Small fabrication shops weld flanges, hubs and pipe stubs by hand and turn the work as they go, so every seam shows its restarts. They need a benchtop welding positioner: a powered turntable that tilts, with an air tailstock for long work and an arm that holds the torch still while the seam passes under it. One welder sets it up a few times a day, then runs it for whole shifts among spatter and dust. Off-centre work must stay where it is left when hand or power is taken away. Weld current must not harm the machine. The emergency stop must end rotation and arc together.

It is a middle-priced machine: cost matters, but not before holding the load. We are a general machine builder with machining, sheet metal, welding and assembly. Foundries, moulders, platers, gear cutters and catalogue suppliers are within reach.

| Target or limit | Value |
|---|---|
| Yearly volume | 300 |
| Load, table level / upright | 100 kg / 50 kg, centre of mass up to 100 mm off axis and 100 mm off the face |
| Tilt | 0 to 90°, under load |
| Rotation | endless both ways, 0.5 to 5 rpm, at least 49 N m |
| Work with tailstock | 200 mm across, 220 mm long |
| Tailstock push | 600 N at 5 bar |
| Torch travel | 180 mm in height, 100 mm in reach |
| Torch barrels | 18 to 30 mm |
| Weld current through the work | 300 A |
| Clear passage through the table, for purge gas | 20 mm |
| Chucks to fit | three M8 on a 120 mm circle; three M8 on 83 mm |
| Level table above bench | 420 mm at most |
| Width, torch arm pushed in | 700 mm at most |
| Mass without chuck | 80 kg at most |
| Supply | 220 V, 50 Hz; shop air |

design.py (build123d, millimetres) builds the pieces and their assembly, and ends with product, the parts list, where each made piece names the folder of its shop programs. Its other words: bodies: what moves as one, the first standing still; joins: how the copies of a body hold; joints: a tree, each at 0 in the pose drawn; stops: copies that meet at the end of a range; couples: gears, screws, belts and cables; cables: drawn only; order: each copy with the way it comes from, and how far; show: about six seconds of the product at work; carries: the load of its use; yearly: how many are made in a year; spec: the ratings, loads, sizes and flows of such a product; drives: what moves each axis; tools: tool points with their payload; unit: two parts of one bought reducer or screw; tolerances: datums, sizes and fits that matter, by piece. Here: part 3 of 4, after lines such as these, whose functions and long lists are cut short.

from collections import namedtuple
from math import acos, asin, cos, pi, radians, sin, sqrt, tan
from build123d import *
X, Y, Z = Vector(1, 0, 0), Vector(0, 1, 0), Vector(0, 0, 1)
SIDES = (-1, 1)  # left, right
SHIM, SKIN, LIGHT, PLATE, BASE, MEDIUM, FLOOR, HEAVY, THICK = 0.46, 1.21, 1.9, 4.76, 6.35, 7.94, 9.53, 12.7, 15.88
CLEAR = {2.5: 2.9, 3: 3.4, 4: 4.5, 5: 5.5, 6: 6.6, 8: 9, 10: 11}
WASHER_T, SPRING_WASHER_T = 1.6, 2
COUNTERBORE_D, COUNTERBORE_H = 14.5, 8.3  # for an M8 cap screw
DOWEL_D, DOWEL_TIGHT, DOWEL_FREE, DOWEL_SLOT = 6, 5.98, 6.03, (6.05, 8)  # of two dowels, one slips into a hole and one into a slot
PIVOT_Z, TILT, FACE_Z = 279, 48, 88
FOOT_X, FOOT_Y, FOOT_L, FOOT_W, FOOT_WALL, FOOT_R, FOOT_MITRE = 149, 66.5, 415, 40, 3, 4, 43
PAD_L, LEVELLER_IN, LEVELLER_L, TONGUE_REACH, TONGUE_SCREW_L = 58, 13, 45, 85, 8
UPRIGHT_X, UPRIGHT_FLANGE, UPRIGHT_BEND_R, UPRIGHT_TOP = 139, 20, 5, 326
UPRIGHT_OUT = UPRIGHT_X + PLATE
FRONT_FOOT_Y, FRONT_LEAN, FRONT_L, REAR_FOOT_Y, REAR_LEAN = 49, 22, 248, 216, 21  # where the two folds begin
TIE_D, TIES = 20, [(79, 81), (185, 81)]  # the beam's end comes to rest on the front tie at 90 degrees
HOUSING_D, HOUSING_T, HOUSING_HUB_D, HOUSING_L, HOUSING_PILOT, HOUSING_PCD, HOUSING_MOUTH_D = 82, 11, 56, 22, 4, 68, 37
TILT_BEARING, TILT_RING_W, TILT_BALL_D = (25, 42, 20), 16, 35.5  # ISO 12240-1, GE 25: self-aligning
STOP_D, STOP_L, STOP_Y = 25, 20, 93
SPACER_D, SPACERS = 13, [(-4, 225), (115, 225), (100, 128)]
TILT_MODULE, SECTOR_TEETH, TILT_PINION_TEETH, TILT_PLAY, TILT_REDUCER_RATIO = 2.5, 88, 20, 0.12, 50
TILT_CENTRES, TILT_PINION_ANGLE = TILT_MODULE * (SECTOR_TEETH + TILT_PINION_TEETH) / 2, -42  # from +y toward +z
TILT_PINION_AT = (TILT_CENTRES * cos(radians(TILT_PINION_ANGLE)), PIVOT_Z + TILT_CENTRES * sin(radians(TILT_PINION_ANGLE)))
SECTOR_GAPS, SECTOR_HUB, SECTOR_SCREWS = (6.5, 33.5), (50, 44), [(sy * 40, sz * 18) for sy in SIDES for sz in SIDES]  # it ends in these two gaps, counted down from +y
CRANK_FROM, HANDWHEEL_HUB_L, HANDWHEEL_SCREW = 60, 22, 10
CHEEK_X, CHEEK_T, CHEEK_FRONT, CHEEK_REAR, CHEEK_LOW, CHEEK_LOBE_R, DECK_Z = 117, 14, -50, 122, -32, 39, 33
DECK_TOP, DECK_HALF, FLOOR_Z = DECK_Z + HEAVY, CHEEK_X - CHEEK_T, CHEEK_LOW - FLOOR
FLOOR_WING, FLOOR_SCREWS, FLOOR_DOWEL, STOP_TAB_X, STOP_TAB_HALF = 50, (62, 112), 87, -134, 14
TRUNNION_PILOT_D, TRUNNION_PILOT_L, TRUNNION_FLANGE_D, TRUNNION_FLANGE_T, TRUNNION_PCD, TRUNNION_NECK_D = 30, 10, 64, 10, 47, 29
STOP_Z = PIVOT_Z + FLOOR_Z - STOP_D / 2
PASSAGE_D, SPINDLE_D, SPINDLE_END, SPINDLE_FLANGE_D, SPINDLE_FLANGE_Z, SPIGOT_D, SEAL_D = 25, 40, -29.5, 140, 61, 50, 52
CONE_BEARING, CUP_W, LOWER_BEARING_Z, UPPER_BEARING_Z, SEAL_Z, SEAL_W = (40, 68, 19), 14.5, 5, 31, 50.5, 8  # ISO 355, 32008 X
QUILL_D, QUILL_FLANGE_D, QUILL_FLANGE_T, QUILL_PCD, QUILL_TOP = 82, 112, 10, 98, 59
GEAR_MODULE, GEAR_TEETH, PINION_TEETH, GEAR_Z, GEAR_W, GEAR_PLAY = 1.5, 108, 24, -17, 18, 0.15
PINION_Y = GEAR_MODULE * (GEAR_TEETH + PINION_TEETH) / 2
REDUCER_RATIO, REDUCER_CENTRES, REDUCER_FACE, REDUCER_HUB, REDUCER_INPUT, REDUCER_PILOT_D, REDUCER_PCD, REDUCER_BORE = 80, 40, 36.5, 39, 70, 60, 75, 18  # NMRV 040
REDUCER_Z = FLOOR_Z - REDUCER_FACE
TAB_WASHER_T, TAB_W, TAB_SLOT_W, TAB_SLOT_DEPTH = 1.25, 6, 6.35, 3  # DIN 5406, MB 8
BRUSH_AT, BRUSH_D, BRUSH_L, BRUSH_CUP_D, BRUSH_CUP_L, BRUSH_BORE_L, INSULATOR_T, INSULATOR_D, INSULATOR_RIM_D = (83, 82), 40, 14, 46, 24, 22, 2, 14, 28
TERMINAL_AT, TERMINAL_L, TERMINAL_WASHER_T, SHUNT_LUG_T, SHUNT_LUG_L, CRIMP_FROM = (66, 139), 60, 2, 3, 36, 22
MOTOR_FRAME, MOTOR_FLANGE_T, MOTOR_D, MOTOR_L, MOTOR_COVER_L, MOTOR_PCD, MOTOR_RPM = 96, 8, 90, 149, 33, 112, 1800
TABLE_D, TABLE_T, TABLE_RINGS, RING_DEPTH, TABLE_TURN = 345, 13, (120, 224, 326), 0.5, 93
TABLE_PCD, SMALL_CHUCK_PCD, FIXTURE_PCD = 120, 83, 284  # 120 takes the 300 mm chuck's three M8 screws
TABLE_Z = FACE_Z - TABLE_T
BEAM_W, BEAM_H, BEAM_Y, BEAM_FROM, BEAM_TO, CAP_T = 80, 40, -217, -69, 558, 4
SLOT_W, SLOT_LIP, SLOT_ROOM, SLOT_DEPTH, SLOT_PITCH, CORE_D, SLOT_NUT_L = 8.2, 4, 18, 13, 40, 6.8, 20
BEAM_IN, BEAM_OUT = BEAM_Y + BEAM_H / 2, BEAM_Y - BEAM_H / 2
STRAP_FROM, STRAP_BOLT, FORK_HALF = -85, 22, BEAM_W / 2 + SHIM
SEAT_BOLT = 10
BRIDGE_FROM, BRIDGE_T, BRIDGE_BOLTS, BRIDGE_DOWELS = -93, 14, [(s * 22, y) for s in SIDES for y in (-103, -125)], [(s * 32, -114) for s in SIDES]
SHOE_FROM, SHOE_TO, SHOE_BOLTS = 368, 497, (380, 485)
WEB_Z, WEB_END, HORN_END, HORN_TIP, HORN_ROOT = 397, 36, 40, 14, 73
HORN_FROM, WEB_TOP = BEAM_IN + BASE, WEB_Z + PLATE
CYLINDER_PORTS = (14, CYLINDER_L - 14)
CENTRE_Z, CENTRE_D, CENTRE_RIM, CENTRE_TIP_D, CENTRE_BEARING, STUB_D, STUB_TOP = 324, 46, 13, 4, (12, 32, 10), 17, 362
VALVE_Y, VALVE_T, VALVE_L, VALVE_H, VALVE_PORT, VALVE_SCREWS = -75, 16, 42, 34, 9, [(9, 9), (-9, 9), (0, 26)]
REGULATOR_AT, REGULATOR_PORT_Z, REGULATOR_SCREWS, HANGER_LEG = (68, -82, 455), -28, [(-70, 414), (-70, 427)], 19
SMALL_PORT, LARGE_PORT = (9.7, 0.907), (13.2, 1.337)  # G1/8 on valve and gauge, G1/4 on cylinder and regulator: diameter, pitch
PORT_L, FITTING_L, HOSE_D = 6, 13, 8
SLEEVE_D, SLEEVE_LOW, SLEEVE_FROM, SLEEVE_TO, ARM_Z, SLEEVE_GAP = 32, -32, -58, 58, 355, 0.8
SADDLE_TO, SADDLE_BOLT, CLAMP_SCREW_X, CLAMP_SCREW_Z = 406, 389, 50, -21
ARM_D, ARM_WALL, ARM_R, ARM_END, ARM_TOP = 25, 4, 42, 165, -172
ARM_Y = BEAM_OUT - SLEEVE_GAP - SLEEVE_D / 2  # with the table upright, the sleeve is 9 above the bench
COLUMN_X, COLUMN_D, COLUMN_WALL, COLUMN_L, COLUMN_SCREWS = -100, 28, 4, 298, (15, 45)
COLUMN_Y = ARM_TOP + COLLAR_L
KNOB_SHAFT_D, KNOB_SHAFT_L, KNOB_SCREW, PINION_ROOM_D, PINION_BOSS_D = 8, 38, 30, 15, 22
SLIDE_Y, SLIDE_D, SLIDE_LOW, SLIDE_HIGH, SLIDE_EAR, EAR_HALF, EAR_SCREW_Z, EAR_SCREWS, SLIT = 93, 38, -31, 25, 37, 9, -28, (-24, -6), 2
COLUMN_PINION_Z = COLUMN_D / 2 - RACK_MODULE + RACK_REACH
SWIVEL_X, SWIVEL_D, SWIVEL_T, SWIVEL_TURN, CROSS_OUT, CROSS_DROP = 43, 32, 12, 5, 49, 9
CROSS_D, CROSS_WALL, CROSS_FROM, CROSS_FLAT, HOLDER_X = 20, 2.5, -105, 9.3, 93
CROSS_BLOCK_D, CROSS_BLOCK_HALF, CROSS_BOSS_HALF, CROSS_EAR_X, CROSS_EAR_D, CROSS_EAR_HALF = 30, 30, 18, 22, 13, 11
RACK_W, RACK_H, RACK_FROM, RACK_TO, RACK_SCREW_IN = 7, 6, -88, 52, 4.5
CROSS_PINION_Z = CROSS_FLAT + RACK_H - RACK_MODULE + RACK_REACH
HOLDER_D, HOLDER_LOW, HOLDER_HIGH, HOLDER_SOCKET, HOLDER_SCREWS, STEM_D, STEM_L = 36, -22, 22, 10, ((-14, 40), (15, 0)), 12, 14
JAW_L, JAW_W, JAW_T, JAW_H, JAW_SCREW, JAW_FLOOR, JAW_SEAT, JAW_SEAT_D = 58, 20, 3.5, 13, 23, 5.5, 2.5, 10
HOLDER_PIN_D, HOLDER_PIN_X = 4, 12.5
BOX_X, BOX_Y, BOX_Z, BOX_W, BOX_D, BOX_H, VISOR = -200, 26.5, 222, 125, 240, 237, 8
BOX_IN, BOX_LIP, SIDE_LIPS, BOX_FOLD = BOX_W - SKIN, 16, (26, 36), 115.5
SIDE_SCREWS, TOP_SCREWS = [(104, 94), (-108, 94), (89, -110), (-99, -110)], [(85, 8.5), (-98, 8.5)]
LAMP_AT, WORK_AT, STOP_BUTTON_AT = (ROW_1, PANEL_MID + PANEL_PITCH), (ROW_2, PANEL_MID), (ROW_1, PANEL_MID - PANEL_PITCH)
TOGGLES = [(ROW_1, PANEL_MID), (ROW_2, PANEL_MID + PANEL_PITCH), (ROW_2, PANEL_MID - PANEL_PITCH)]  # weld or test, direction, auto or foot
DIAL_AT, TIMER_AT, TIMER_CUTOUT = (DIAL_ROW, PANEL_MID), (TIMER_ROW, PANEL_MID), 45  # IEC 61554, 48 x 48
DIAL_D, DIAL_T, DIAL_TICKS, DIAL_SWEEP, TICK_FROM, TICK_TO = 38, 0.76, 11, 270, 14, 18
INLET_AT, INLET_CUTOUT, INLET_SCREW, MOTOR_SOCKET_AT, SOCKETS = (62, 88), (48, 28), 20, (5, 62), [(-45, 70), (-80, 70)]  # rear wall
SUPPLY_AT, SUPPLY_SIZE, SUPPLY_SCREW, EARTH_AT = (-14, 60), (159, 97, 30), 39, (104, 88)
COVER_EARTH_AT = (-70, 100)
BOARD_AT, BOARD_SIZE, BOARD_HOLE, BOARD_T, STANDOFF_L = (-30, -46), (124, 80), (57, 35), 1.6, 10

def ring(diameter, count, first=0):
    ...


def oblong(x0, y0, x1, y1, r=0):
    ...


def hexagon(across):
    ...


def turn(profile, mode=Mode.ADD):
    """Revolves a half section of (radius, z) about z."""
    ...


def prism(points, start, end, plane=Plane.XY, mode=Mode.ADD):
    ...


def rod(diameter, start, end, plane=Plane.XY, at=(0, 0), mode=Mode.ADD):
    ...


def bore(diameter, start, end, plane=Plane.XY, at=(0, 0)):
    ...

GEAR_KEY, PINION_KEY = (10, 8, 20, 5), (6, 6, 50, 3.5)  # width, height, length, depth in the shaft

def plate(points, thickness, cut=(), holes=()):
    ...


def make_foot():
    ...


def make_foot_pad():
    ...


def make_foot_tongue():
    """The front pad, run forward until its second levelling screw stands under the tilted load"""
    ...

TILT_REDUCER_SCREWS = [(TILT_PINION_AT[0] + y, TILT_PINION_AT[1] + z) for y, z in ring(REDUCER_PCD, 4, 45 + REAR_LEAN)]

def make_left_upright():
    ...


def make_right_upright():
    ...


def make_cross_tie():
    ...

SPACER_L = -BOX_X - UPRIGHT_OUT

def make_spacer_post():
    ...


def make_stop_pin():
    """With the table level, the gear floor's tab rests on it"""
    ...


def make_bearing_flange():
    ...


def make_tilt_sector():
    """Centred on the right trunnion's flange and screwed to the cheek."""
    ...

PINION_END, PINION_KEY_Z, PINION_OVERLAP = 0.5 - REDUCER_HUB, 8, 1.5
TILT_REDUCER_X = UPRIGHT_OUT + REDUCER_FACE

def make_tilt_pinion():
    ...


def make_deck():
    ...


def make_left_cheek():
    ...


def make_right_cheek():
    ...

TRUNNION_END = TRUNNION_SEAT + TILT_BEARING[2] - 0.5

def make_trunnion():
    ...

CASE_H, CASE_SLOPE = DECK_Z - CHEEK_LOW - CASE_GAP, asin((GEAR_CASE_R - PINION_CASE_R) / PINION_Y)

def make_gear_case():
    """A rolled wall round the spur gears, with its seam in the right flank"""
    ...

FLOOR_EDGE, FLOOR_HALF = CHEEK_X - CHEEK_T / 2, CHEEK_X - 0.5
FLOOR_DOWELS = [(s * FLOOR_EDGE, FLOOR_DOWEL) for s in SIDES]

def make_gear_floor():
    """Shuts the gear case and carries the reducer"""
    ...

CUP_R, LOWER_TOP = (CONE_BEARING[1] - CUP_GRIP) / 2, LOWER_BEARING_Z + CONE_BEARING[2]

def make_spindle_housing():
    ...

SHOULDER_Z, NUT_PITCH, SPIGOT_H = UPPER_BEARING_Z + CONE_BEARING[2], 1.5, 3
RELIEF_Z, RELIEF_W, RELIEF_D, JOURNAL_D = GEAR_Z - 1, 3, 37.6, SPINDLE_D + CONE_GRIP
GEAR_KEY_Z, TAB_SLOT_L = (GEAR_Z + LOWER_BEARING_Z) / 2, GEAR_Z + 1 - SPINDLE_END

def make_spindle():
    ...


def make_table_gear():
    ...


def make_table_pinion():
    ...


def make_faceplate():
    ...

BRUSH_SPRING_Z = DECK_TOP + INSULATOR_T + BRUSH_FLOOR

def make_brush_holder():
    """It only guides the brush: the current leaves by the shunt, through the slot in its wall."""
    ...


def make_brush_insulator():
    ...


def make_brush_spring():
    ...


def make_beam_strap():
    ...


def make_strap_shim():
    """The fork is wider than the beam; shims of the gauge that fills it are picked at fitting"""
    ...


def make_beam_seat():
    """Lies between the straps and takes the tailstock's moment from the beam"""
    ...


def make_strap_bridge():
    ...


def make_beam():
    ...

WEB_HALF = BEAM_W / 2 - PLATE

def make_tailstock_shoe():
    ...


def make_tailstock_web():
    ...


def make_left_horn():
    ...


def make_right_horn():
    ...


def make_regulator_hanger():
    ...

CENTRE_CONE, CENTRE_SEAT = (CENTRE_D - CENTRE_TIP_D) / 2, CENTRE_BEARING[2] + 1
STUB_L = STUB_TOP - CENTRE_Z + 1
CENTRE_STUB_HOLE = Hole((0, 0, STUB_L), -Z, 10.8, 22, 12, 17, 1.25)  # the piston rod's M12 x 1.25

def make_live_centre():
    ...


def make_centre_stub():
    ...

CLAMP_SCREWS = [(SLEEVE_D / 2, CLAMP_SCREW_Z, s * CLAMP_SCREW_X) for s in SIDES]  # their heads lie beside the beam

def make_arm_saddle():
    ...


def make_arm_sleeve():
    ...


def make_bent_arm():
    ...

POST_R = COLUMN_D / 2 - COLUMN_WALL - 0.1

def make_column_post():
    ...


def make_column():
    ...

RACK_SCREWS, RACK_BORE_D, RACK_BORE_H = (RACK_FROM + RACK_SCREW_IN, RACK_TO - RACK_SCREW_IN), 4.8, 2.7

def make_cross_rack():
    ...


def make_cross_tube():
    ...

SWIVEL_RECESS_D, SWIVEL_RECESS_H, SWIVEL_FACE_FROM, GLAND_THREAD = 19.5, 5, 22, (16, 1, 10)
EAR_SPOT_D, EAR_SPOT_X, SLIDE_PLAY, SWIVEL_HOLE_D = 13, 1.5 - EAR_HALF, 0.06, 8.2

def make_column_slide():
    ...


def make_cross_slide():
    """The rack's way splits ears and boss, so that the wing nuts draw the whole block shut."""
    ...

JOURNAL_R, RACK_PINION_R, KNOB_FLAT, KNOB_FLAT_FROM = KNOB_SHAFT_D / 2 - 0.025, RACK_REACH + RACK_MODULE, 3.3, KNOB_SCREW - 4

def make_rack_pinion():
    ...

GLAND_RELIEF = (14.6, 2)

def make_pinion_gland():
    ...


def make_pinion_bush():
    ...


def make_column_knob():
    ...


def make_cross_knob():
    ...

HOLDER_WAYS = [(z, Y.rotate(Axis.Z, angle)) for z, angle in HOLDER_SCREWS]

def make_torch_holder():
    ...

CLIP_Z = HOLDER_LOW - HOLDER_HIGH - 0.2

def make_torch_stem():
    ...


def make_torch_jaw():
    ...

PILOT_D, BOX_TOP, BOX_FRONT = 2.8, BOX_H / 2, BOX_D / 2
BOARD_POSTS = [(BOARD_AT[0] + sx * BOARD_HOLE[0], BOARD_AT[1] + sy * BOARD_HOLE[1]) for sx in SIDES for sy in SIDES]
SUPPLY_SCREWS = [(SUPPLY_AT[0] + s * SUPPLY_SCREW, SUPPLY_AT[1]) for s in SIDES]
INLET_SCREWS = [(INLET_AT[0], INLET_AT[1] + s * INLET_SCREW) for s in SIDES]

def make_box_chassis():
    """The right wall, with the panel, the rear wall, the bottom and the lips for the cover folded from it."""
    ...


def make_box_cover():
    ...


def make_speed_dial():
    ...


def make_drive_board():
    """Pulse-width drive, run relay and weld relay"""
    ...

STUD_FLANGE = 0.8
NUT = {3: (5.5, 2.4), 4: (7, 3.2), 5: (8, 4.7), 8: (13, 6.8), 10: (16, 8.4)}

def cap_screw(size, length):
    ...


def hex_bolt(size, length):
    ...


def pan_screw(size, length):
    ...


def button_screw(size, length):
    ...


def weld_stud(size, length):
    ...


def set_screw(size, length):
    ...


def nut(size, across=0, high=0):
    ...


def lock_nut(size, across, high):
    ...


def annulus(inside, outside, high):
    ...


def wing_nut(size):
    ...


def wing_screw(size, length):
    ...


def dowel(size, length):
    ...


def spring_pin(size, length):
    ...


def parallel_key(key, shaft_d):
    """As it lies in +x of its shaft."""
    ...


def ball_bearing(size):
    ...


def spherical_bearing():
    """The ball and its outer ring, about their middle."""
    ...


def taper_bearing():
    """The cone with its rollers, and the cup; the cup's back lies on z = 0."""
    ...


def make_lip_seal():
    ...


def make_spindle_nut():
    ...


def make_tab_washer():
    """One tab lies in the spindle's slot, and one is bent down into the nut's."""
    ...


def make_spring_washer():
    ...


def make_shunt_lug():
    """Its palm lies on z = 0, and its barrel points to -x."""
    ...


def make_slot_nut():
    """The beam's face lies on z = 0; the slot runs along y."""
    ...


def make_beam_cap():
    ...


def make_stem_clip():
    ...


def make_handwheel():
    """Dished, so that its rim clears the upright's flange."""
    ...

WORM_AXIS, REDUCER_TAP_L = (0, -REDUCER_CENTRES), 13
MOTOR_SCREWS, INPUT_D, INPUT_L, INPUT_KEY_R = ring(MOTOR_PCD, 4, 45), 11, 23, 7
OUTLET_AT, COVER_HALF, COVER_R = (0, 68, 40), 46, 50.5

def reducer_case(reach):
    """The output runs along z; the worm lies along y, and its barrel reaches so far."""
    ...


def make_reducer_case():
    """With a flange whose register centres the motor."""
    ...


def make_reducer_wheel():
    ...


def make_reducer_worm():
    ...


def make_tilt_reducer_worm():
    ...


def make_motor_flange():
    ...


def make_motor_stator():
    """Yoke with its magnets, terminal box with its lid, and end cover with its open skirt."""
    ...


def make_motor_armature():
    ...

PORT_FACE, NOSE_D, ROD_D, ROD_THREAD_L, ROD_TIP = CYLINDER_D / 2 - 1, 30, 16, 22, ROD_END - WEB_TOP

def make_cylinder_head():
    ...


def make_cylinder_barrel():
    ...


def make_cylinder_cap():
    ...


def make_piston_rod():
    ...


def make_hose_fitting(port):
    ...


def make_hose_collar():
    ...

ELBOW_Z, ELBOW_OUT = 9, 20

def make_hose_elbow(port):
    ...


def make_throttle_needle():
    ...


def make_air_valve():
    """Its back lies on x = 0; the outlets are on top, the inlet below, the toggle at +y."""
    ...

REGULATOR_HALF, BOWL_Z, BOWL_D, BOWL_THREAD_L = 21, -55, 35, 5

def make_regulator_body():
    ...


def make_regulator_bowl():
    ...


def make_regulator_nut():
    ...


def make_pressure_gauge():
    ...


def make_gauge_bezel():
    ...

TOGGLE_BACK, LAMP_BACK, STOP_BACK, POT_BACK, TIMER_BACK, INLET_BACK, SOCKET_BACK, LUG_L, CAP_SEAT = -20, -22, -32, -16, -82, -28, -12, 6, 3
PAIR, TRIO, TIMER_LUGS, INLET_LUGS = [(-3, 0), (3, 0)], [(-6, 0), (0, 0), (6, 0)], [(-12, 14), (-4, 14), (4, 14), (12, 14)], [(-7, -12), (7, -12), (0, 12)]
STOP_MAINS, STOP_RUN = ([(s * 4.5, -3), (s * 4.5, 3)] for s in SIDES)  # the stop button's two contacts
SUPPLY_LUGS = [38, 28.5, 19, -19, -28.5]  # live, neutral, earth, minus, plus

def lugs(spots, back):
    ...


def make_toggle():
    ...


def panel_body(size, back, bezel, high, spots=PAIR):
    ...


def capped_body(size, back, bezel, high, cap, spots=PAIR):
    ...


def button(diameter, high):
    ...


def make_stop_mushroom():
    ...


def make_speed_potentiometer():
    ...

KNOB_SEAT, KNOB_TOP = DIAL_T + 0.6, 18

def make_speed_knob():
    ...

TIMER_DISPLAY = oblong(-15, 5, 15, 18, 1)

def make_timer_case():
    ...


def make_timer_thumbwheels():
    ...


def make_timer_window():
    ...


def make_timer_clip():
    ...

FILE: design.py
def make_mains_inlet():
    long, wide = INLET_CUTOUT[0] / 2 - 0.3, INLET_CUTOUT[1] / 2 - 0.3
    with BuildPart() as inlet:
        prism(oblong(-wide, -long, wide, long, 1.5), INLET_BACK, 0)
        prism(oblong(-25, -29, 25, 29, 9), 0, 3)
        prism([(-12, -21), (12, -21), (12, -10), (7, -5), (-7, -5), (-12, -10)], -14, 3, mode=Mode.SUBTRACT)  # IEC 60320 C14
        for x, y in ((-7, -15), (7, -15), (0, -11)):
            prism(oblong(x - 1, y - 2, x + 1, y + 2), -14, -1)
        prism(oblong(-11, -3, 11, 6), 3, 4)
        prism(oblong(-9, 9, 9, 21), 3, 7)
        for side in SIDES:
            bore(CLEAR[3], 0, 3, at=(side * INLET_SCREW, 0))
        lugs(INLET_LUGS, INLET_BACK)
    return inlet.part


PEDAL_PINS = ring(7, 3, 90)  # GX16 with three pins, the first one spare, so that the welder's two-pin plug doesn't fit


def make_socket(pins=PAIR):
    with BuildPart() as socket:
        add(panel_body(16, SOCKET_BACK, 19, 2, pins))
        rod(15.5, 2, 8)
        bore(12.5, -2, 8)
        for spot in pins:
            rod(2, -2, 5, at=spot)
    return socket.part


MOTOR_PINS, PLUG_L = [(-4, 0), (4, 0)], 46


def make_motor_socket():
    with BuildPart() as socket:
        add(panel_body(20, SOCKET_BACK, 23, 2, MOTOR_PINS))
        rod(20, 2, 10)
        bore(15.5, -2, 10)
        for spot in MOTOR_PINS:
            rod(3, -2, 6, at=spot)
    return socket.part


def make_motor_plug():
    """With its coupling ring and its cable clamp, on the socket's place."""
    with BuildPart() as piece:
        turn([(0, -1), (7.6, -1, -0.5), (7.6, 10), (10, 10), (10, 3), (11.8, 3, -0.5), (11.8, 16, -0.5), (9.5, 16), (9.5, 32), (6, 38), (6, PLUG_L), (0, PLUG_L)])
        prism(oblong(-10, -3, 10, 3, 1), 39, PLUG_L)
        bore(7, 20, PLUG_L)
        for spot in MOTOR_PINS:
            bore(3, -1, 8, at=spot)
    return piece.part


GLAND_L = 22


def make_cable_gland():
    with BuildPart() as gland:
        turn([(0, -8), (6, -8), (6, 5.5), (8.4, 5.5), (8.4, GLAND_L, 5), (0, GLAND_L)])
        prism(hexagon(15), 0, 3.5)
        bore(6.6, -8, GLAND_L)
    return gland.part


def make_power_unit():
    long, wide, high = SUPPLY_SIZE[0] / 2, SUPPLY_SIZE[1] / 2, SUPPLY_SIZE[2]
    with BuildPart() as unit:
        prism(oblong(-long, -wide, long, wide, 1), 0, high)
        prism(oblong(long - 14, 2 - wide, long, wide - 2), 18, high, mode=Mode.SUBTRACT)
        for y in SUPPLY_LUGS:
            rod(6, 18, 20, at=(long - 7, y))
        for side in SIDES:
            bore(3, 0, 6, at=(side * SUPPLY_SCREW, 0))
    return unit.part


# Where the pieces lie

def at(x, y, z, axis=Z, x_dir=None):
    return Location(Plane(origin=(x, y, z), x_dir=x_dir, z_dir=axis))


def way(angle):
    """A direction in the y-z plane, from +y toward +z."""
    return Vector(0, cos(radians(angle)), sin(radians(angle)))


WORLD = Location()
HEAD = Pos(0, 0, PIVOT_Z) * Rot(TILT, 0, 0)
TABLE = HEAD * Rot(0, 0, TABLE_TURN)
GEAR_RATIO = GEAR_TEETH / PINION_TEETH
REDUCER = HEAD * Pos(0, PINION_Y, REDUCER_Z)
PINION = REDUCER * Rot(0, 0, 180 / PINION_TEETH - 90 - GEAR_RATIO * (TABLE_TURN - 90))
MOTOR = REDUCER * at(-REDUCER_CENTRES, REDUCER_INPUT, 0, Y, X)
SECTOR_RATIO = SECTOR_TEETH / TILT_PINION_TEETH
TILT_REDUCER = at(TILT_REDUCER_X, *TILT_PINION_AT, -X, way(REAR_LEAN + 90))
TILT_SHAFT = at(TILT_REDUCER_X, *TILT_PINION_AT, -X, way(TILT_PINION_ANGLE + 180 + 180 / TILT_PINION_TEETH - SECTOR_RATIO * (TILT - TILT_PINION_ANGLE)))
CRANK = TILT_REDUCER * at(-REDUCER_CENTRES, CRANK_FROM, 0, Y, -X)
OUTLET = MOTOR * at(*OUTLET_AT, Y, X)
TRUNNIONS = [HEAD * at(s * CHEEK_X, 0, 0, X * s, Y) for s in SIDES]
FLANGES = [at(s * UPRIGHT_OUT, 0, PIVOT_Z, X * s, Y) for s in SIDES]
BRUSH, TERMINAL = HEAD * Pos(*BRUSH_AT, 0), HEAD * Pos(*TERMINAL_AT, 0)
CYLINDER = HEAD * Pos(0, 0, WEB_TOP)
THROTTLES = [CYLINDER * at(0, -PORT_FACE, z, -Y, Z) for z in CYLINDER_PORTS]
VALVE = HEAD * Pos(-BEAM_W / 2, VALVE_Y, WEB_Z)
VALVE_ELBOW = VALVE * at(-VALVE_T / 2, 0, 0, -Z, X)
REGULATOR = HEAD * at(*REGULATOR_AT, Y, X)
GAUGE = REGULATOR * at(REGULATOR_HALF, 0, REGULATOR_PORT_Z, X, Y)
FITTINGS = [*(VALVE * at(-VALVE_T / 2, s * VALVE_PORT, VALVE_H, Z, Y) for s in SIDES), *(REGULATOR * at(0, s * REGULATOR_HALF, REGULATOR_PORT_Z, Y * s, X) for s in SIDES)]
ELBOW_MOUTH = at(ELBOW_OUT, 0, ELBOW_Z, X, Y)
ARM_SLEEVE = HEAD * at(0, ARM_Y, ARM_Z, X, Y)
SLIDE = HEAD * Pos(COLUMN_X, SLIDE_Y, ARM_Z)
SWIVEL = SLIDE * Pos(SWIVEL_X, 0, 0)
CROSS = SWIVEL * Rot(0, SWIVEL_TURN, 0) * Pos(0, SWIVEL_T - CROSS_DROP, CROSS_OUT)
KNOBS = [SLIDE * at(0, 0, COLUMN_PINION_Z, -X, Z), CROSS * at(0, 0, CROSS_PINION_Z, -Y, -X)]
HOLDER = CROSS * Pos(HOLDER_X, 0, 0)
HOLDER_CLAMPS = [HOLDER * at(0, 0, z, out, wing_way) for (z, out), wing_way in zip(HOLDER_WAYS, (HOLDER_WAYS[0][1].cross(Z), Z))]
JAWS = HOLDER * Pos(0, 0, HOLDER_HIGH + STEM_L + JAW_H)
POSTS = [at(-UPRIGHT_OUT, *spot, -X) for spot in SPACERS]
BOX = at(BOX_X, BOX_Y, BOX_Z, -X, -Y)

LEVELLERS = [Pos(sx * FOOT_X, FOOT_Y + sy * (FOOT_L / 2 - LEVELLER_IN), 0) * Rot(0, 0, 90 + 90 * sy) for sx in SIDES for sy in SIDES]
# Faces of the beam where a bolt goes in, with what lies under its washer: straps, tailstock shoe, arm saddle, beam seat
SLOT_BOLTS = [*((HEAD * at(s * BEAM_W / 2, BEAM_Y, z * STRAP_BOLT, X * s, Y), SHIM + PLATE) for s in SIDES for z in SIDES),
              *((HEAD * at(s * SLOT_PITCH / 2, BEAM_IN, z, Y, X), BASE) for z in SHOE_BOLTS for s in SIDES),
              *((HEAD * at(s * SLOT_PITCH / 2, BEAM_OUT, SADDLE_BOLT, -Y, X), PLATE) for s in SIDES),
              *((HEAD * at(s * SLOT_PITCH / 2, BEAM_IN, SEAT_BOLT, Y, X), BASE) for s in SIDES)]
# Each nut bears on its insulator through a washer that spans the deck's hole
UPPER_NUT_Z, LOWER_NUT_Z = DECK_TOP + INSULATOR_T + TERMINAL_WASHER_T, DECK_Z - INSULATOR_T - TERMINAL_WASHER_T
SHUNT_LUG_Z, TERMINAL_WASHER_Z = UPPER_NUT_Z + NUT[10][1], LOWER_NUT_Z - NUT[10][1]


def up(z):
    return Pos(0, 0, z)


def under(z):
    return Pos(0, 0, z) * Rot(180, 0, 0)


def panel(spot):
    return BOX * at(BOX_FRONT, *spot, X, -Z)


def rear(spot):
    return BOX * at(-BOX_FRONT, *spot, -X, Z)


TOGGLE_PLACES = [panel(spot) * Rot(0, 0, 180 * (k == 1)) for k, spot in enumerate(TOGGLES)]
COVER_EARTH = BOX * Pos(*COVER_EARTH_AT, BOX_IN)
EARTH_SEATS = [rear(EARTH_AT) * under(-SKIN), COVER_EARTH * under(-STUD_FLANGE)]

if __name__ == "__main__":
    tilt_inner, tilt_outer = spherical_bearing()
    centre_inner, centre_outer = ball_bearing(CENTRE_BEARING)
    cone, cup = taper_bearing()
    foot, pad, tie, spacer, housing, trunnion, strap = make_foot(), make_foot_pad(), make_cross_tie(), make_spacer_post(), make_bearing_flange(), make_trunnion(), make_beam_strap()
    insulator, pinion, jaw, slot_nut, toggle, brass_washer = make_brush_insulator(), make_rack_pinion(), make_torch_jaw(), make_slot_nut(), make_toggle(), annulus(10.5, 20, TERMINAL_WASHER_T)
    valve_fitting, regulator_fitting, throttle = make_hose_fitting(SMALL_PORT), make_hose_fitting(LARGE_PORT), make_hose_elbow(LARGE_PORT)
    collar, needle, shim, spring_washer, reducer_wheel = make_hose_collar(), make_throttle_needle(), make_strap_shim(), make_spring_washer(), make_reducer_wheel()
    washer, nut_3, nut_4, nut_5, nut_6, nut_8, nut_10 = annulus(8.4, 16, WASHER_T), nut(3), nut(4), nut(5), lock_nut(6, 10, 5.2), nut(8), nut(10)
    bolt_16, bolt_20, cap_6x16, cap_6x20, cap_6x25, cap_8x20 = hex_bolt(8, 16), hex_bolt(8, 20), cap_screw(6, 16), cap_screw(6, 20), cap_screw(6, 25), cap_screw(8, 20)
    cap_5x10, cap_5x16, pan_3x6, tapping, wing = cap_screw(5, 10), cap_screw(5, 16), pan_screw(3, 6), pan_screw(3.5, 9.5), wing_screw(5, 16)
    bearing_places = [TABLE * up(UPPER_BEARING_Z), TABLE * under(LOWER_TOP)]

    assembly = Compound(children=[
        *[Pos(s * FOOT_X, FOOT_Y, MEDIUM + FOOT_W / 2) * foot for s in SIDES],  # Foot
        *[place * pad for place in LEVELLERS[1::2]],  # Foot pad
        *[place * make_foot_tongue() for place in LEVELLERS[::2]],  # Foot tongue
        *[place * Pos(0, -TONGUE_REACH, TONGUE_SCREW_L) * set_screw(8, TONGUE_SCREW_L) for place in LEVELLERS[::2]],  # Tongue screw with thread lock
        *[place * up(LEVELLER_L) * set_screw(8, LEVELLER_L) for place in LEVELLERS],  # Levelling screw
        *[place * up(MEDIUM + FOOT_WALL) * washer for place in LEVELLERS],  # Levelling washer
        *[place * up(MEDIUM + FOOT_WALL + WASHER_T) * nut_8 for place in LEVELLERS],  # Levelling nut
        at(-UPRIGHT_X, 0, PIVOT_Z, -X, -Y) * make_left_upright(),  # Left upright-1
        at(UPRIGHT_X, 0, PIVOT_Z, X, Y) * make_right_upright(),  # Right upright-1
        *[at(-UPRIGHT_X, *spot, X) * tie for spot in TIES],  # Cross tie
        *[at(s * UPRIGHT_OUT, *spot, X * s) * cap_8x20 for s in SIDES for spot in TIES],  # Tie screw
        *[place * housing for place in FLANGES],  # Bearing flange
        *[place * up(TILT_BEARING[2] / 2 - HOUSING_PILOT) * tilt_inner for place in FLANGES],  # Tilt bearing inner ring
        *[place * up(TILT_BEARING[2] / 2 - HOUSING_PILOT) * tilt_outer for place in FLANGES],  # Tilt bearing outer ring
        *[place * Pos(*spot, HOUSING_T) * cap_5x16 for place in FLANGES for spot in ring(HOUSING_PCD, 4, 45)],  # Flange screw
        at(-UPRIGHT_X, STOP_Y, STOP_Z, X) * make_stop_pin(),  # Stop pin-1
        at(-UPRIGHT_OUT, STOP_Y, STOP_Z, -X) * cap_screw(8, 16),  # Stop pin screw-1

        TILT_REDUCER * reducer_case(CRANK_FROM),  # Tilt reducer case-1
        TILT_SHAFT * reducer_wheel,  # Tilt reducer wheel-1
        CRANK * make_tilt_reducer_worm(),  # Tilt reducer worm-1
        *[at(UPRIGHT_X, *spot, -X) * button_screw(6, 16) for spot in TILT_REDUCER_SCREWS],  # Tilt reducer screw
        CRANK * up(1) * make_handwheel(),  # Handwheel-1
        CRANK * at(INPUT_KEY_R + 8, 0, 1 + HANDWHEEL_SCREW, X) * set_screw(5, 8),  # Handwheel screw-1
        TILT_SHAFT * make_tilt_pinion(),  # Tilt pinion-1
        TRUNNIONS[1] * make_tilt_sector(),  # Tilt sector-1
        *[TRUNNIONS[1] * Pos(*spot, THICK - COUNTERBORE_H) * cap_8x20 for spot in SECTOR_SCREWS],  # Sector screw with thread lock
        *[place * trunnion for place in TRUNNIONS],  # Trunnion
        *[place * Pos(*spot, TRUNNION_FLANGE_T) * cap_6x20 for place in TRUNNIONS for spot in ring(TRUNNION_PCD, 4, 45)],  # Trunnion screw
        *[place * up(TRUNNION_END + 0.5) * annulus(9, 28, 3) for place in TRUNNIONS],  # Trunnion washer
        *[place * up(TRUNNION_END + 3.5) * bolt_16 for place in TRUNNIONS],  # Trunnion bolt with thread lock

        HEAD * up(DECK_Z) * make_deck(),  # Deck-1
        HEAD * at(-DECK_HALF, 0, 0, -X, -Y) * make_left_cheek(),  # Left cheek-1
        HEAD * at(DECK_HALF, 0, 0, X, Y) * make_right_cheek(),  # Right cheek-1
        HEAD * up(DECK_Z - CASE_H) * make_gear_case(),  # Gear case-1
        HEAD * up(FLOOR_Z) * make_gear_floor(),  # Gear floor-1
        *[HEAD * Pos(*spot, CHEEK_LOW - 9) * dowel(DOWEL_D, 18) for spot in FLOOR_DOWELS],  # Floor dowel
        *[HEAD * at(s * FLOOR_EDGE, y, FLOOR_Z, -Z) * cap_6x20 for s in SIDES for y in FLOOR_SCREWS],  # Floor screw
        HEAD * make_spindle_housing(),  # Spindle housing-1
        *[HEAD * at(*spot, DECK_Z, -Z) * cap_6x20 for spot in ring(QUILL_PCD, 6)],  # Housing screw
        *[place * cup for place in bearing_places],  # Spindle bearing cup
        *[place * cone for place in bearing_places],  # Spindle bearing cone
        HEAD * up(SEAL_Z) * make_lip_seal(),  # Spindle seal-1
        TABLE * make_spindle(),  # Spindle-1
        TABLE * up(GEAR_KEY_Z) * parallel_key(GEAR_KEY, SPINDLE_D),  # Gear key-1
        TABLE * up(GEAR_Z) * make_table_gear(),  # Table gear-1
        TABLE * up(GEAR_Z - TAB_WASHER_T) * make_tab_washer(),  # Tab washer-1
        TABLE * up(GEAR_Z - TAB_WASHER_T - 9) * make_spindle_nut(),  # Spindle nut-1

        TABLE * up(TABLE_Z) * make_faceplate(),  # Faceplate-1
        *[TABLE * Pos(*spot, FACE_Z - COUNTERBORE_H) * cap_screw(8, 16) for spot in ring(TABLE_PCD, 6)],  # Faceplate screw with thread lock
        REDUCER * make_reducer_case(),  # Reducer case-1
        PINION * reducer_wheel,  # Reducer wheel-1
        MOTOR * make_reducer_worm(),  # Reducer worm-1
        *[REDUCER * Pos(*spot, REDUCER_FACE + FLOOR) * cap_6x20 for spot in ring(REDUCER_PCD, 4, 45)],  # Reducer screw
        PINION * make_table_pinion(),  # Table pinion-1
        *[place * up(PINION_KEY_Z) * parallel_key(PINION_KEY, REDUCER_BORE) for place in (PINION, TILT_SHAFT)],  # Pinion key
        *[place * under(-REDUCER_HUB) * annulus(6.6, 22, 2) for place in (PINION, TILT_SHAFT)],  # Pinion washer
        *[place * under(-REDUCER_HUB - 2) * cap_6x16 for place in (PINION, TILT_SHAFT)],  # Pinion screw with thread lock
        MOTOR * make_motor_flange(),  # Motor flange-1
        MOTOR * make_motor_stator(),  # Motor stator-1
        MOTOR * make_motor_armature(),  # Motor armature-1
        *[MOTOR * Pos(*spot, MOTOR_FLANGE_T) * cap_6x25 for spot in MOTOR_SCREWS],  # Motor screw
        *[MOTOR * at(*spot, -MOTOR_FLANGE_T, -Z) * nut_6 for spot in MOTOR_SCREWS],  # Motor nut
        OUTLET * make_cable_gland(),  # Cable gland-1
        *[stud * place * insulator for stud in (BRUSH, TERMINAL) for place in (up(DECK_TOP), under(DECK_Z))],  # Brush insulator
        BRUSH * up(DECK_TOP + INSULATOR_T) * make_brush_holder(),  # Brush holder-1
        BRUSH * up(BRUSH_SPRING_Z) * make_brush_spring(),  # Brush spring-1
        BRUSH * up(TABLE_Z - BRUSH_L) * button(BRUSH_D, BRUSH_L),  # Earth brush-1
        *[place * brass_washer for place in (BRUSH * up(LOWER_NUT_Z), TERMINAL * under(UPPER_NUT_Z), TERMINAL * up(LOWER_NUT_Z))],  # Insulator washer
        *[BRUSH * under(LOWER_NUT_Z - k * NUT[10][1]) * nut_10 for k in range(2)],  # Brush nut
        TERMINAL * up(SHUNT_LUG_Z + SHUNT_LUG_T) * hex_bolt(10, TERMINAL_L),  # Terminal bolt-1
        TERMINAL * up(SHUNT_LUG_Z) * make_shunt_lug(),  # Shunt lug-1
        *[TERMINAL * place * nut_10 for place in (up(UPPER_NUT_Z), under(LOWER_NUT_Z), under(TERMINAL_WASHER_Z - 2 * TERMINAL_WASHER_T))],  # Terminal nut
        *[TERMINAL * under(TERMINAL_WASHER_Z - k * TERMINAL_WASHER_T) * brass_washer for k in range(2)],  # Terminal washer

        HEAD * up(DECK_Z - BRIDGE_T) * make_strap_bridge(),  # Strap bridge-1
        *[HEAD * Pos(*spot, DECK_Z - 12) * dowel(DOWEL_D, 20) for spot in BRIDGE_DOWELS],  # Bridge dowel
        *[HEAD * at(x, BEAM_Y, 0, X, Y) * strap for x in (-FORK_HALF - PLATE, FORK_HALF)],  # Beam strap
        *[HEAD * at(x, BEAM_Y, 0, X, Y) * shim for x in (-FORK_HALF, BEAM_W / 2)],  # Strap shim
        HEAD * at(0, BEAM_IN, 0, Y, -X) * make_beam_seat(),  # Beam seat-1
        *[HEAD * Pos(*spot, DECK_TOP) * cap_screw(8, 25) for spot in BRIDGE_BOLTS],  # Bridge screw
        HEAD * Pos(0, BEAM_Y, BEAM_FROM) * make_beam(),  # Beam-1
        HEAD * Pos(0, BEAM_Y, BEAM_TO) * make_beam_cap(),  # Beam cap-1
        *[place * slot_nut for place, _ in SLOT_BOLTS],  # Slot nut
        *[place * up(grip) * washer for place, grip in SLOT_BOLTS],  # Slot washer
        *[place * up(grip + WASHER_T) * spring_washer for place, grip in SLOT_BOLTS[:4] + SLOT_BOLTS[8:10]],  # Spring washer
        *[place * up(grip + WASHER_T + SPRING_WASHER_T) * bolt_20 for place, grip in SLOT_BOLTS[:4]],  # Strap bolt
        *[place * up(grip + WASHER_T) * bolt_20 for place, grip in SLOT_BOLTS[4:8]],  # Shoe bolt
        *[place * up(grip + WASHER_T + SPRING_WASHER_T) * bolt_20 for place, grip in SLOT_BOLTS[8:10]],  # Saddle bolt
        *[place * up(grip + WASHER_T) * bolt_20 for place, grip in SLOT_BOLTS[10:]],  # Seat bolt

        HEAD * at(0, BEAM_IN, WEB_Z, Y, -X) * make_tailstock_shoe(),  # Tailstock shoe-1
        HEAD * up(WEB_Z) * make_tailstock_web(),  # Tailstock web-1
        HEAD * at(-BEAM_W / 2, 0, WEB_Z, X, Y) * make_left_horn(),  # Left horn-1
        HEAD * at(WEB_HALF, 0, WEB_Z, X, Y) * make_right_horn(),  # Right horn-1
        CYLINDER * make_cylinder_head(),  # Cylinder head-1
        CYLINDER * make_cylinder_barrel(),  # Cylinder barrel-1
        CYLINDER * make_cylinder_cap(),  # Cylinder cap-1
        CYLINDER * make_piston_rod(),  # Piston rod-1
        HEAD * under(WEB_Z) * nut(NOSE_D, 41, 8),  # Cylinder nut-1
        HEAD * up(STUB_TOP) * nut(12, 18, 6),  # Rod nut-1
        HEAD * up(STUB_TOP - STUB_L) * make_centre_stub(),  # Centre stub-1
        HEAD * up(CENTRE_Z - CENTRE_SEAT) * centre_inner,  # Centre bearing inner ring-1
        HEAD * up(CENTRE_Z - CENTRE_SEAT) * centre_outer,  # Centre bearing outer ring-1
        HEAD * up(CENTRE_Z) * make_live_centre(),  # Live centre-1
        *[place * throttle for place in THROTTLES],  # Throttle elbow
        *[place * up(17) * needle for place in THROTTLES],  # Throttle needle
        *[place * ELBOW_MOUTH * collar for place in THROTTLES],  # Throttle collar
        VALVE * make_air_valve(),  # Air valve-1
        *[VALVE * at(-VALVE_T, *spot, -X) * pan_screw(3, 20) for spot in VALVE_SCREWS],  # Valve screw
        VALVE_ELBOW * make_hose_elbow(SMALL_PORT),  # Valve elbow-1
        VALVE_ELBOW * ELBOW_MOUTH * collar,  # Elbow collar-1
        *[place * valve_fitting for place in FITTINGS[:2]],  # Valve fitting
        *[place * up(FITTING_L) * collar for place in FITTINGS[:2]],  # Valve collar
        *[place * regulator_fitting for place in FITTINGS[2:]],  # Regulator fitting
        *[place * up(FITTING_L) * collar for place in FITTINGS[2:]],  # Regulator collar
        REGULATOR * up(-LIGHT) * make_regulator_hanger(),  # Regulator hanger-1
        *[HEAD * at(BEAM_W / 2 + LIGHT, *spot, X) * cap_screw(4, 10) for spot in REGULATOR_SCREWS],  # Hanger screw
        REGULATOR * make_regulator_body(),  # Regulator body-1
        REGULATOR * up(BOWL_Z) * make_regulator_bowl(),  # Regulator bowl-1
        REGULATOR * make_regulator_nut(),  # Regulator nut-1
        GAUGE * make_pressure_gauge(),  # Pressure gauge-1
        GAUGE * up(23) * make_gauge_bezel(),  # Gauge bezel-1

        HEAD * at(0, BEAM_OUT, ARM_Z, -Y, X) * make_arm_saddle(),  # Arm saddle-1
        ARM_SLEEVE * make_arm_sleeve(),  # Arm sleeve-1
        *[ARM_SLEEVE * at(*spot, X) * cap_screw(8, 30) for spot in CLAMP_SCREWS],  # Arm clamp screw
        HEAD * Pos(COLUMN_X, ARM_Y, ARM_Z) * make_bent_arm(),  # Bent arm-1
        HEAD * at(COLUMN_X, ARM_TOP, ARM_Z, Y) * make_column_post(),  # Column post-1
        HEAD * at(COLUMN_X, COLUMN_Y, ARM_Z, Z, Y) * make_column(),  # Column-1
        *[HEAD * at(COLUMN_X - POST_R - 10, COLUMN_Y + y, ARM_Z, -X) * cap_5x10 for y in COLUMN_SCREWS],  # Column screw
        SLIDE * make_column_slide(),  # Column slide-1
        SLIDE * at(EAR_SPOT_X, EAR_SCREWS[0], EAR_SCREW_Z, -X) * pan_screw(6, 16),  # Slide gib screw-1
        SLIDE * at(EAR_SPOT_X, EAR_SCREWS[1], EAR_SCREW_Z, -X, Z) * wing_screw(6, 16),  # Slide wing screw-1
        KNOBS[0] * up(SLIDE_D / 2) * make_pinion_gland(),  # Pinion gland-1
        *[place * pinion for place in KNOBS],  # Rack pinion
        KNOBS[0] * make_column_knob(),  # Column knob-1
        KNOBS[1] * make_cross_knob(),  # Cross knob-1
        *[place * at(KNOB_FLAT + 5, 0, KNOB_SCREW, X) * set_screw(4, 5) for place in KNOBS],  # Knob screw
        CROSS * make_cross_slide(),  # Cross slide-1
        KNOBS[1] * up(-CROSS_BOSS_HALF) * make_pinion_bush(),  # Pinion bush-1
        SWIVEL * at(0, SWIVEL_RECESS_H, 0, -Y) * annulus(8.4, 16, 0.5),  # Swivel spring washer-1
        SWIVEL * at(0, SWIVEL_RECESS_H - 0.5, 0, -Y) * cap_8x20,  # Swivel screw-1
        *[CROSS * at(s * CROSS_EAR_X, -CROSS_EAR_HALF, CROSS_PINION_Z, -Y) * pan_screw(4, 30) for s in SIDES],  # Cross clamp screw
        *[CROSS * at(s * CROSS_EAR_X, CROSS_EAR_HALF, CROSS_PINION_Z, Y, Z) * wing_nut(4) for s in SIDES],  # Cross wing nut
        CROSS * make_cross_tube(),  # Cross tube-1
        CROSS * up(CROSS_FLAT) * make_cross_rack(),  # Cross rack-1
        *[CROSS * Pos(x, 0, CROSS_FLAT + RACK_H - RACK_BORE_H) * cap_screw(2.5, 6) for x in RACK_SCREWS],  # Rack screw
        HOLDER * make_torch_holder(),  # Torch holder-1
        HOLDER * Pos(-HOLDER_PIN_X, 0, -18) * spring_pin(HOLDER_PIN_D, 36),  # Holder pin-1
        *[place * up(STEM_D / 2 - 0.03 + 16) * wing for place in HOLDER_CLAMPS],  # Holder wing screw
        HOLDER * up(HOLDER_HIGH) * make_torch_stem(),  # Torch stem-1
        HOLDER * up(HOLDER_HIGH + CLIP_Z - 1.12) * make_stem_clip(),  # Stem clip-1
        *[JAWS * at(0, 0, s * JAW_H, X * -s, Y) * jaw for s in SIDES],  # Torch jaw
        JAWS * up(JAW_SEAT - JAW_H) * button_screw(5, 10),  # Jaw fixing screw with thread lock-1
        *[JAWS * Pos(0, s * JAW_SCREW, 23) * cap_screw(5, 40) for s in SIDES],  # Jaw screw
        *[JAWS * Pos(0, s * JAW_SCREW, 0) * place * nut_5 for place in (under(-JAW_T), up(JAW_T)) for s in SIDES],  # Jaw nut

        *[place * spacer for place in POSTS],  # Spacer post
        *[place * under(-PLATE) * cap_6x16 for place in POSTS],  # Spacer screw
        *[place * up(SPACER_L + SKIN) * cap_screw(6, 12) for place in POSTS],  # Post screw
        BOX * make_box_chassis(),  # Box chassis-1
        BOX * up(BOX_IN) * make_box_cover(),  # Box cover-1
        *[BOX * Pos(*spot, BOX_W) * tapping for spot in SIDE_SCREWS],  # Cover screw
        *[BOX * at(x, BOX_TOP + SKIN, z, Y) * tapping for x, z in TOP_SCREWS],  # Cover screw
        *[BOX * Pos(*spot, 0) * annulus(3, 4.2, STANDOFF_L) for spot in BOARD_POSTS],  # Board standoff
        BOX * Pos(*BOARD_AT, STANDOFF_L) * make_drive_board(),  # Drive board-1
        *[BOX * Pos(*spot, STANDOFF_L + BOARD_T) * pan_3x6 for spot in BOARD_POSTS],  # Board screw
        BOX * Pos(*SUPPLY_AT, SKIN) * make_power_unit(),  # Power unit-1
        *[BOX * at(*spot, 0, -Z) * pan_screw(3, 4) for spot in SUPPLY_SCREWS],  # Power unit screw
        *[place * toggle for place in TOGGLE_PLACES],  # Toggle switch
        *[place * nut(12, 15, 2.5) for place in TOGGLE_PLACES],  # Toggle nut
        panel(LAMP_AT) * capped_body(12, LAMP_BACK, 15, 4, 11),  # Pilot lamp-1
        panel(LAMP_AT) * up(4 - CAP_SEAT) * button(11, 7),  # Pilot lens-1
        panel(WORK_AT) * capped_body(12, LAMP_BACK, 15, 4, 11),  # Work switch-1
        panel(WORK_AT) * up(4 - CAP_SEAT) * button(11, 9),  # Work button-1
        *[panel(spot) * under(-SKIN) * nut(12, 15, 2.5) for spot in (LAMP_AT, WORK_AT)],  # Panel nut
        panel(STOP_BUTTON_AT) * capped_body(16, STOP_BACK, 19, 6, 14, STOP_MAINS + STOP_RUN),  # Stop switch-1
        panel(STOP_BUTTON_AT) * up(6) * make_stop_mushroom(),  # Stop button-1
        *[place * under(-SKIN) * nut(16, 19, 3) for place in (panel(STOP_BUTTON_AT), *map(rear, SOCKETS))],  # Barrel nut
        panel(DIAL_AT) * make_speed_potentiometer(),  # Speed potentiometer-1
        panel(DIAL_AT) * make_speed_dial(),  # Speed dial-1
        panel(DIAL_AT) * up(DIAL_T) * nut(9, 12, 2),  # Potentiometer nut-1
        panel(DIAL_AT) * make_speed_knob(),  # Speed knob-1
        panel(DIAL_AT) * up(KNOB_TOP) * annulus(0, 17, 0.6),  # Speed knob cap-1
        panel(TIMER_AT) * make_timer_case(),  # Timer-1
        panel(TIMER_AT) * make_timer_thumbwheels(),  # Timer thumbwheels-1
        panel(TIMER_AT) * up(6.2) * plate(TIMER_DISPLAY, 0.8),  # Timer display-1
        panel(TIMER_AT) * make_timer_window(),  # Timer window-1
        panel(TIMER_AT) * up(-SKIN) * make_timer_clip(),  # Timer clip-1
        rear(INLET_AT) * make_mains_inlet(),  # Mains inlet-1
        *[rear(spot) * up(3) * pan_screw(3, 10) for spot in INLET_SCREWS],  # Inlet screw
        *[rear(spot) * under(-SKIN) * nut_3 for spot in INLET_SCREWS],  # Inlet nut
        rear(EARTH_AT) * pan_screw(4, 12),  # Earth stud-1
        COVER_EARTH * weld_stud(4, 10),  # Cover earth stud-1
        *[place * annulus(4.3, 8, 0.5) for place in EARTH_SEATS],  # Earth lock washer
        *[place * up(0.5 + k * NUT[4][1]) * nut_4 for place in EARTH_SEATS for k in range(2)],  # Earth nut
        rear(SOCKETS[0]) * make_socket(),  # Trigger socket-1
        rear(SOCKETS[1]) * make_socket(PEDAL_PINS),  # Pedal socket-1
        rear(MOTOR_SOCKET_AT) * make_motor_socket(),  # Motor socket-1
        rear(MOTOR_SOCKET_AT) * under(-SKIN) * nut(20, 23, 4),  # Socket nut-1
        rear(MOTOR_SOCKET_AT) * make_motor_plug(),  # Motor plug-1
    ])


# The product

BLUE, BLACK, BLACKENED, ZINC, YELLOW_ZINC, CAST = "#0f6aa8 paint", "black paint", "blackened steel", "zinc steel", "#c9b26a zinc steel", "aluminium"
MILD, FREE, C45 = "mild steel S235", "free-cutting steel 11SMnPb30", "steel C45"


def point(frame, x=0, y=0, z=0):
    return list((frame * Pos(x, y, z)).position)


def toward(frame, direction):
    return list(Vector(point(frame, *direction)) - frame.position)


def copies(name, *numbers):
    """copies("Foot", 2) gives Foot-1 and Foot-2; with two numbers, those from the first to the second."""
    first, last = numbers if len(numbers) == 2 else (1, *numbers)
    return [f"{name}-{k}" for k in range(first, last + 1)]


def ones(names):
    return [f"{name}-1" for name in names.split(", ")]


def thread(male, d, pitch, start, end):
    ends = [list(p) if isinstance(p, tuple) else [0, 0, p] for p in (start, end)]
    return {"male": male, "d": d, "pitch": pitch, "from": ends[0], "to": ends[1]}


def made(material, finish, names, **more):
    return {name: {"folder": name.lower().replace(" ", "_"), "material": material, "finish": finish, **more} for name in names.split(", ")}


def standard(name, names, finish=None):
    return {piece: {"bought": name, **({"finish": finish} if finish else {})} for piece in names.split(", ")}


def part(name, material, finish, grams, *threads):
    return {"bought": name, "material": material, "finish": finish, "grams": grams, **({"threads": list(threads)} if threads else {})}


MOTOR_NAME = f"permanent-magnet DC motor, 90 mm, 24 V 120 W {MOTOR_RPM} rpm 0.64 N m, with suppressor"
REDUCER_NAME = f"worm reducer gearbox NMRV 040, {REDUCER_RATIO}:1, self-locking, sealed, with a flange for the 90 mm motor frame"
TILT_REDUCER_NAME = f"worm reducer gearbox NRV 040, {TILT_REDUCER_RATIO}:1, 45 N m, self-locking, sealed, with an input shaft"
REDUCER_THREADS = [thread(False, 6, 1, (*p, s * REDUCER_FACE), (*p, s * (REDUCER_FACE - REDUCER_TAP_L))) for s in SIDES for p in ring(REDUCER_PCD, 4, 45)]
TILT_BEARING_NAME = "spherical plain bearing GE 25 UK-2RS, 25 x 42 x 20, maintenance-free"
STOP_NAME = "emergency stop switch 16 mm, two separate normally closed contacts, latching, 250 V 5 A"
CYLINDER_NAME = "pneumatic cylinder MAL 40 x 50, double acting, bore 40, 5 bar"
REGULATOR_NAME = "air filter regulator AFR 2000, 10 bar"
GAUGE_NAME = "pressure gauge 40 mm, G1/8, 10 bar"
TIMER_NAME = "digital timer DH48S, 24 V, 0.01 s to 99 h"
SMALL_PORT_IN, LARGE_PORT_IN = (thread(True, *port, 0, -PORT_L) for port in (SMALL_PORT, LARGE_PORT))
THROTTLE_NAME = "one-way throttle elbow G1/4 for 8 hose"

pieces = {
    **made(MILD, BLUE, "Foot, Foot pad, Foot tongue, Left upright, Right upright, Beam strap, Beam seat, Strap bridge, Tailstock shoe, Tailstock web, Left horn, Right horn"),
    **made(MILD, BLACK, "Deck, Left cheek, Right cheek, Gear case, Gear floor, Regulator hanger"),
    **made("galvanised steel DX51D", ZINC, "Strap shim"),
    **made(FREE, BLACKENED, "Cross tie, Spacer post, Bearing flange, Trunnion"),
    **made(FREE, ZINC, "Stop pin, Rack pinion, Torch stem"),
    **made(MILD, BLACKENED, "Spindle housing, Arm saddle, Arm sleeve, Bent arm, Column post"),
    **made(C45, "steel", "Tilt sector, Tilt pinion, Table gear, Table pinion, Live centre"),
    **made(C45, "steel", "Centre stub", threads=[thread(False, 12, 1.25, STUB_L, STUB_L - CENTRE_STUB_HOLE.tap_depth)]),
    **made(C45, "steel", "Spindle", threads=[thread(True, SPINDLE_D, NUT_PITCH, SPINDLE_END, RELIEF_Z)]),
    **made(MILD, "#8c8d90 steel", "Faceplate"),
    **made("brass C360", "brass", "Brush holder, Cross rack, Pinion bush"),
    **made("brass C360", "brass", "Pinion gland", threads=[thread(True, *GLAND_THREAD[:2], -GLAND_RELIEF[1], -GLAND_THREAD[2])]),
    **made("phenolic laminate", "brown plastic", "Brush insulator"),
    **made("spring steel", "steel", "Brush spring"),
    **made("aluminium 6063-T6", CAST, "Beam"),
    **made(MILD, "chrome", "Column, Cross tube"),
    **made("aluminium A356", CAST, "Column slide", threads=[thread(False, *GLAND_THREAD[:2], (-SLIDE_D / 2, 0, COLUMN_PINION_Z), (GLAND_THREAD[2] - SLIDE_D / 2, 0, COLUMN_PINION_Z))]),
    **made("aluminium A356", CAST, "Cross slide"),
    **made("aluminium 6061-T6", CAST, "Column knob, Cross knob, Torch holder, Torch jaw"),
    **made("aluminium 5052-H32", CAST, "Speed dial"),
    **made("steel DC01", "#e4e6ee paint", "Box chassis"),
    **made("steel DC01", BLUE, "Box cover"),
    **made("FR4", "green", "Drive board"),

    **standard("ISO4026 M8x45", "Levelling screw", ZINC),
    **standard("ISO4026 M8x8", "Tongue screw with thread lock", ZINC),
    **standard("ISO7089 M8", "Levelling washer, Slot washer", YELLOW_ZINC),
    **standard("ISO4032 M8", "Levelling nut", YELLOW_ZINC),
    **standard("ISO4017 M8x16", "Trunnion bolt with thread lock", YELLOW_ZINC),
    **standard("ISO4017 M8x20", "Strap bolt, Saddle bolt, Shoe bolt, Seat bolt", YELLOW_ZINC),
    **standard("ISO4762 M8x16", "Faceplate screw with thread lock, Stop pin screw", ZINC),
    **standard("ISO4762 M8x20", "Tie screw, Sector screw with thread lock, Swivel screw", ZINC),
    **standard("ISO4762 M8x25", "Bridge screw"),
    **standard("ISO4762 M8x30", "Arm clamp screw", ZINC),
    **standard("ISO4762 M6x12", "Post screw"),
    **standard("ISO4762 M6x16", "Pinion screw with thread lock, Spacer screw", ZINC),
    **standard("ISO4762 M6x20", "Floor screw, Housing screw, Reducer screw, Trunnion screw"),
    **standard("ISO7380 M6x16", "Tilt reducer screw"),
    **standard("ISO4762 M6x25", "Motor screw"),
    **standard("ISO4762 M5x10", "Column screw", ZINC),
    **standard("ISO7380 M5x10", "Jaw fixing screw with thread lock", ZINC),
    **standard("ISO4762 M5x16", "Flange screw", YELLOW_ZINC),
    **standard("ISO4762 M4x10", "Hanger screw", ZINC),
    **standard("ISO4762 M2.5x6", "Rack screw", YELLOW_ZINC),
    **standard("ISO7045 M6x16", "Slide gib screw", ZINC),
    **standard("ISO7045 M4x30", "Cross clamp screw", ZINC),
    **standard("ISO7045 M4x12", "Earth stud", ZINC),
    **standard("ISO7045 M3x20", "Valve screw", ZINC),
    **standard("ISO7045 M3x10", "Inlet screw", ZINC),
    **standard("ISO7045 M3x6", "Board screw", ZINC),
    **standard("ISO7045 M3x4", "Power unit screw", ZINC),  # the unit takes 3 mm of screw
    **standard("TAPPING 3.5x9.5", "Cover screw", ZINC),
    **standard("ISO4026 M4x5", "Knob screw"),
    **standard("ISO4026 M5x8", "Handwheel screw"),
    **standard("ISO4032 M3", "Inlet nut"),
    **standard("ISO4032 M4", "Earth nut"),
    **standard("ISO4032 M5", "Jaw nut", YELLOW_ZINC),
    **standard("ISO7040 M6", "Motor nut"),
    **standard("ISO4032 M10", "Brush nut"),
    **standard("ISO4035 M12x1.25", "Rod nut", ZINC),
    **standard("DIN315 M4", "Cross wing nut", ZINC),
    **standard("DIN137 M8", "Swivel spring washer"),
    **standard("ISO2338 6x18", "Floor dowel"),
    **standard("ISO2338 6x20", "Bridge dowel"),
    **standard("DIN6799 9", "Stem clip"),
    **standard("STANDOFF M3x10", "Board standoff"),
    **standard("GLAND M12", "Cable gland"),
    **standard("BEARING 6201", "Centre bearing inner ring, Centre bearing outer ring"),

    "Tilt bearing inner ring": part(TILT_BEARING_NAME, "steel", "chrome", 60),
    "Tilt bearing outer ring": part(TILT_BEARING_NAME, "steel", "steel", 55),
    "Spindle bearing cone": part("taper roller bearing 32008 X, 40 x 68 x 19", "steel", "steel", 180),
    "Spindle bearing cup": part("taper roller bearing 32008 X, 40 x 68 x 19", "steel", "steel", 95),
    "Spindle seal": part("radial lip seal 52 x 68 x 8, NBR", "rubber NBR", "black rubber", 16),
    "Spindle nut": part("slotted bearing nut KM 8, M40 x 1.5", "steel", "steel", 85, thread(False, SPINDLE_D, NUT_PITCH, 0, 9)),
    "Tab washer": part("tab washer MB 8, 40 x 62 x 1.25", "steel", "steel", 12),
    "Spring washer": part("spring lock washer DIN 127 B 8", "spring steel", YELLOW_ZINC, 1.6),
    "Holder pin": part("slotted spring pin ISO 8752, 4 x 36", "spring steel", BLACKENED, 3),
    "Cover earth stud": part("weld stud ISO 13918 PT, M4 x 10", MILD, "copper", 1, thread(True, 4, 0.7, -STUD_FLANGE, -10)),
    "Earth lock washer": part("toothed lock washer DIN 6798 A 4.3", "spring steel", ZINC, 0.1),
    "Gear key": part("parallel key DIN 6885 A 10 x 8 x 20", "steel", "steel", 11),
    "Pinion key": part("parallel key DIN 6885 A 6 x 6 x 50", "steel", "steel", 14),
    "Trunnion washer": part("large washer ISO 7094, 9 x 28 x 3", "steel", YELLOW_ZINC, 13),
    "Pinion washer": part("large washer ISO 7094, 6.6 x 22 x 2", "steel", ZINC, 5),
    "Handwheel": part("dished handwheel 160 with revolving handle, steel hub, bore 11 with keyway", "bakelite", "black plastic", 380,
                      thread(False, 5, 0.8, (16, 0, HANDWHEEL_SCREW), (INPUT_KEY_R, 0, HANDWHEEL_SCREW))),
    "Slot nut": part("slot nut M8 for slot 8", "steel", ZINC, 11, thread(False, 8, 1.25, -SLOT_LIP, -10.5)),
    "Beam cap": part("end cap 40 x 80 for slot profile", "PA6-GF30", "black plastic", 16),
    "Slide wing screw": part("wing screw DIN 316 M6 x 16", "steel", ZINC, 11, thread(True, 6, 1, 0, -16)),
    "Holder wing screw": part("wing screw DIN 316 M5 x 16", "steel", ZINC, 7, thread(True, 5, 0.8, 0, -16)),
    "Jaw screw": part("socket head cap screw DIN 912 M5 x 40, threaded to the head", "steel", YELLOW_ZINC, 7, thread(True, 5, 0.8, 0, -40)),
    "Earth brush": part("copper-graphite earth brush 40 x 14, 300 A, with a sleeved 35 mm2 copper shunt tamped into its side", "copper graphite", "copper", 95),
    "Shunt lug": part("tube lug 35 mm2 for M10, crimped on the brush's shunt", "copper", "copper", 18),
    "Terminal bolt": part("brass hexagon bolt DIN 933 M10 x 60", "brass", "brass", 45, thread(True, 10, 1.5, 0, -TERMINAL_L)),
    "Terminal nut": part("brass hexagon nut M10", "brass", "brass", 11, thread(False, 10, 1.5, 0, NUT[10][1])),
    **dict.fromkeys(("Terminal washer", "Insulator washer"), part("brass washer 10.5 x 20 x 2", "brass", "brass", 4)),

    "Reducer case": part(REDUCER_NAME, "aluminium", CAST, 1350, *REDUCER_THREADS),
    "Reducer wheel": part(REDUCER_NAME, "bronze", "bronze", 720),
    "Reducer worm": part(REDUCER_NAME, "steel", "steel", 230),
    "Tilt reducer case": part(TILT_REDUCER_NAME, "aluminium", CAST, 1200, *REDUCER_THREADS),
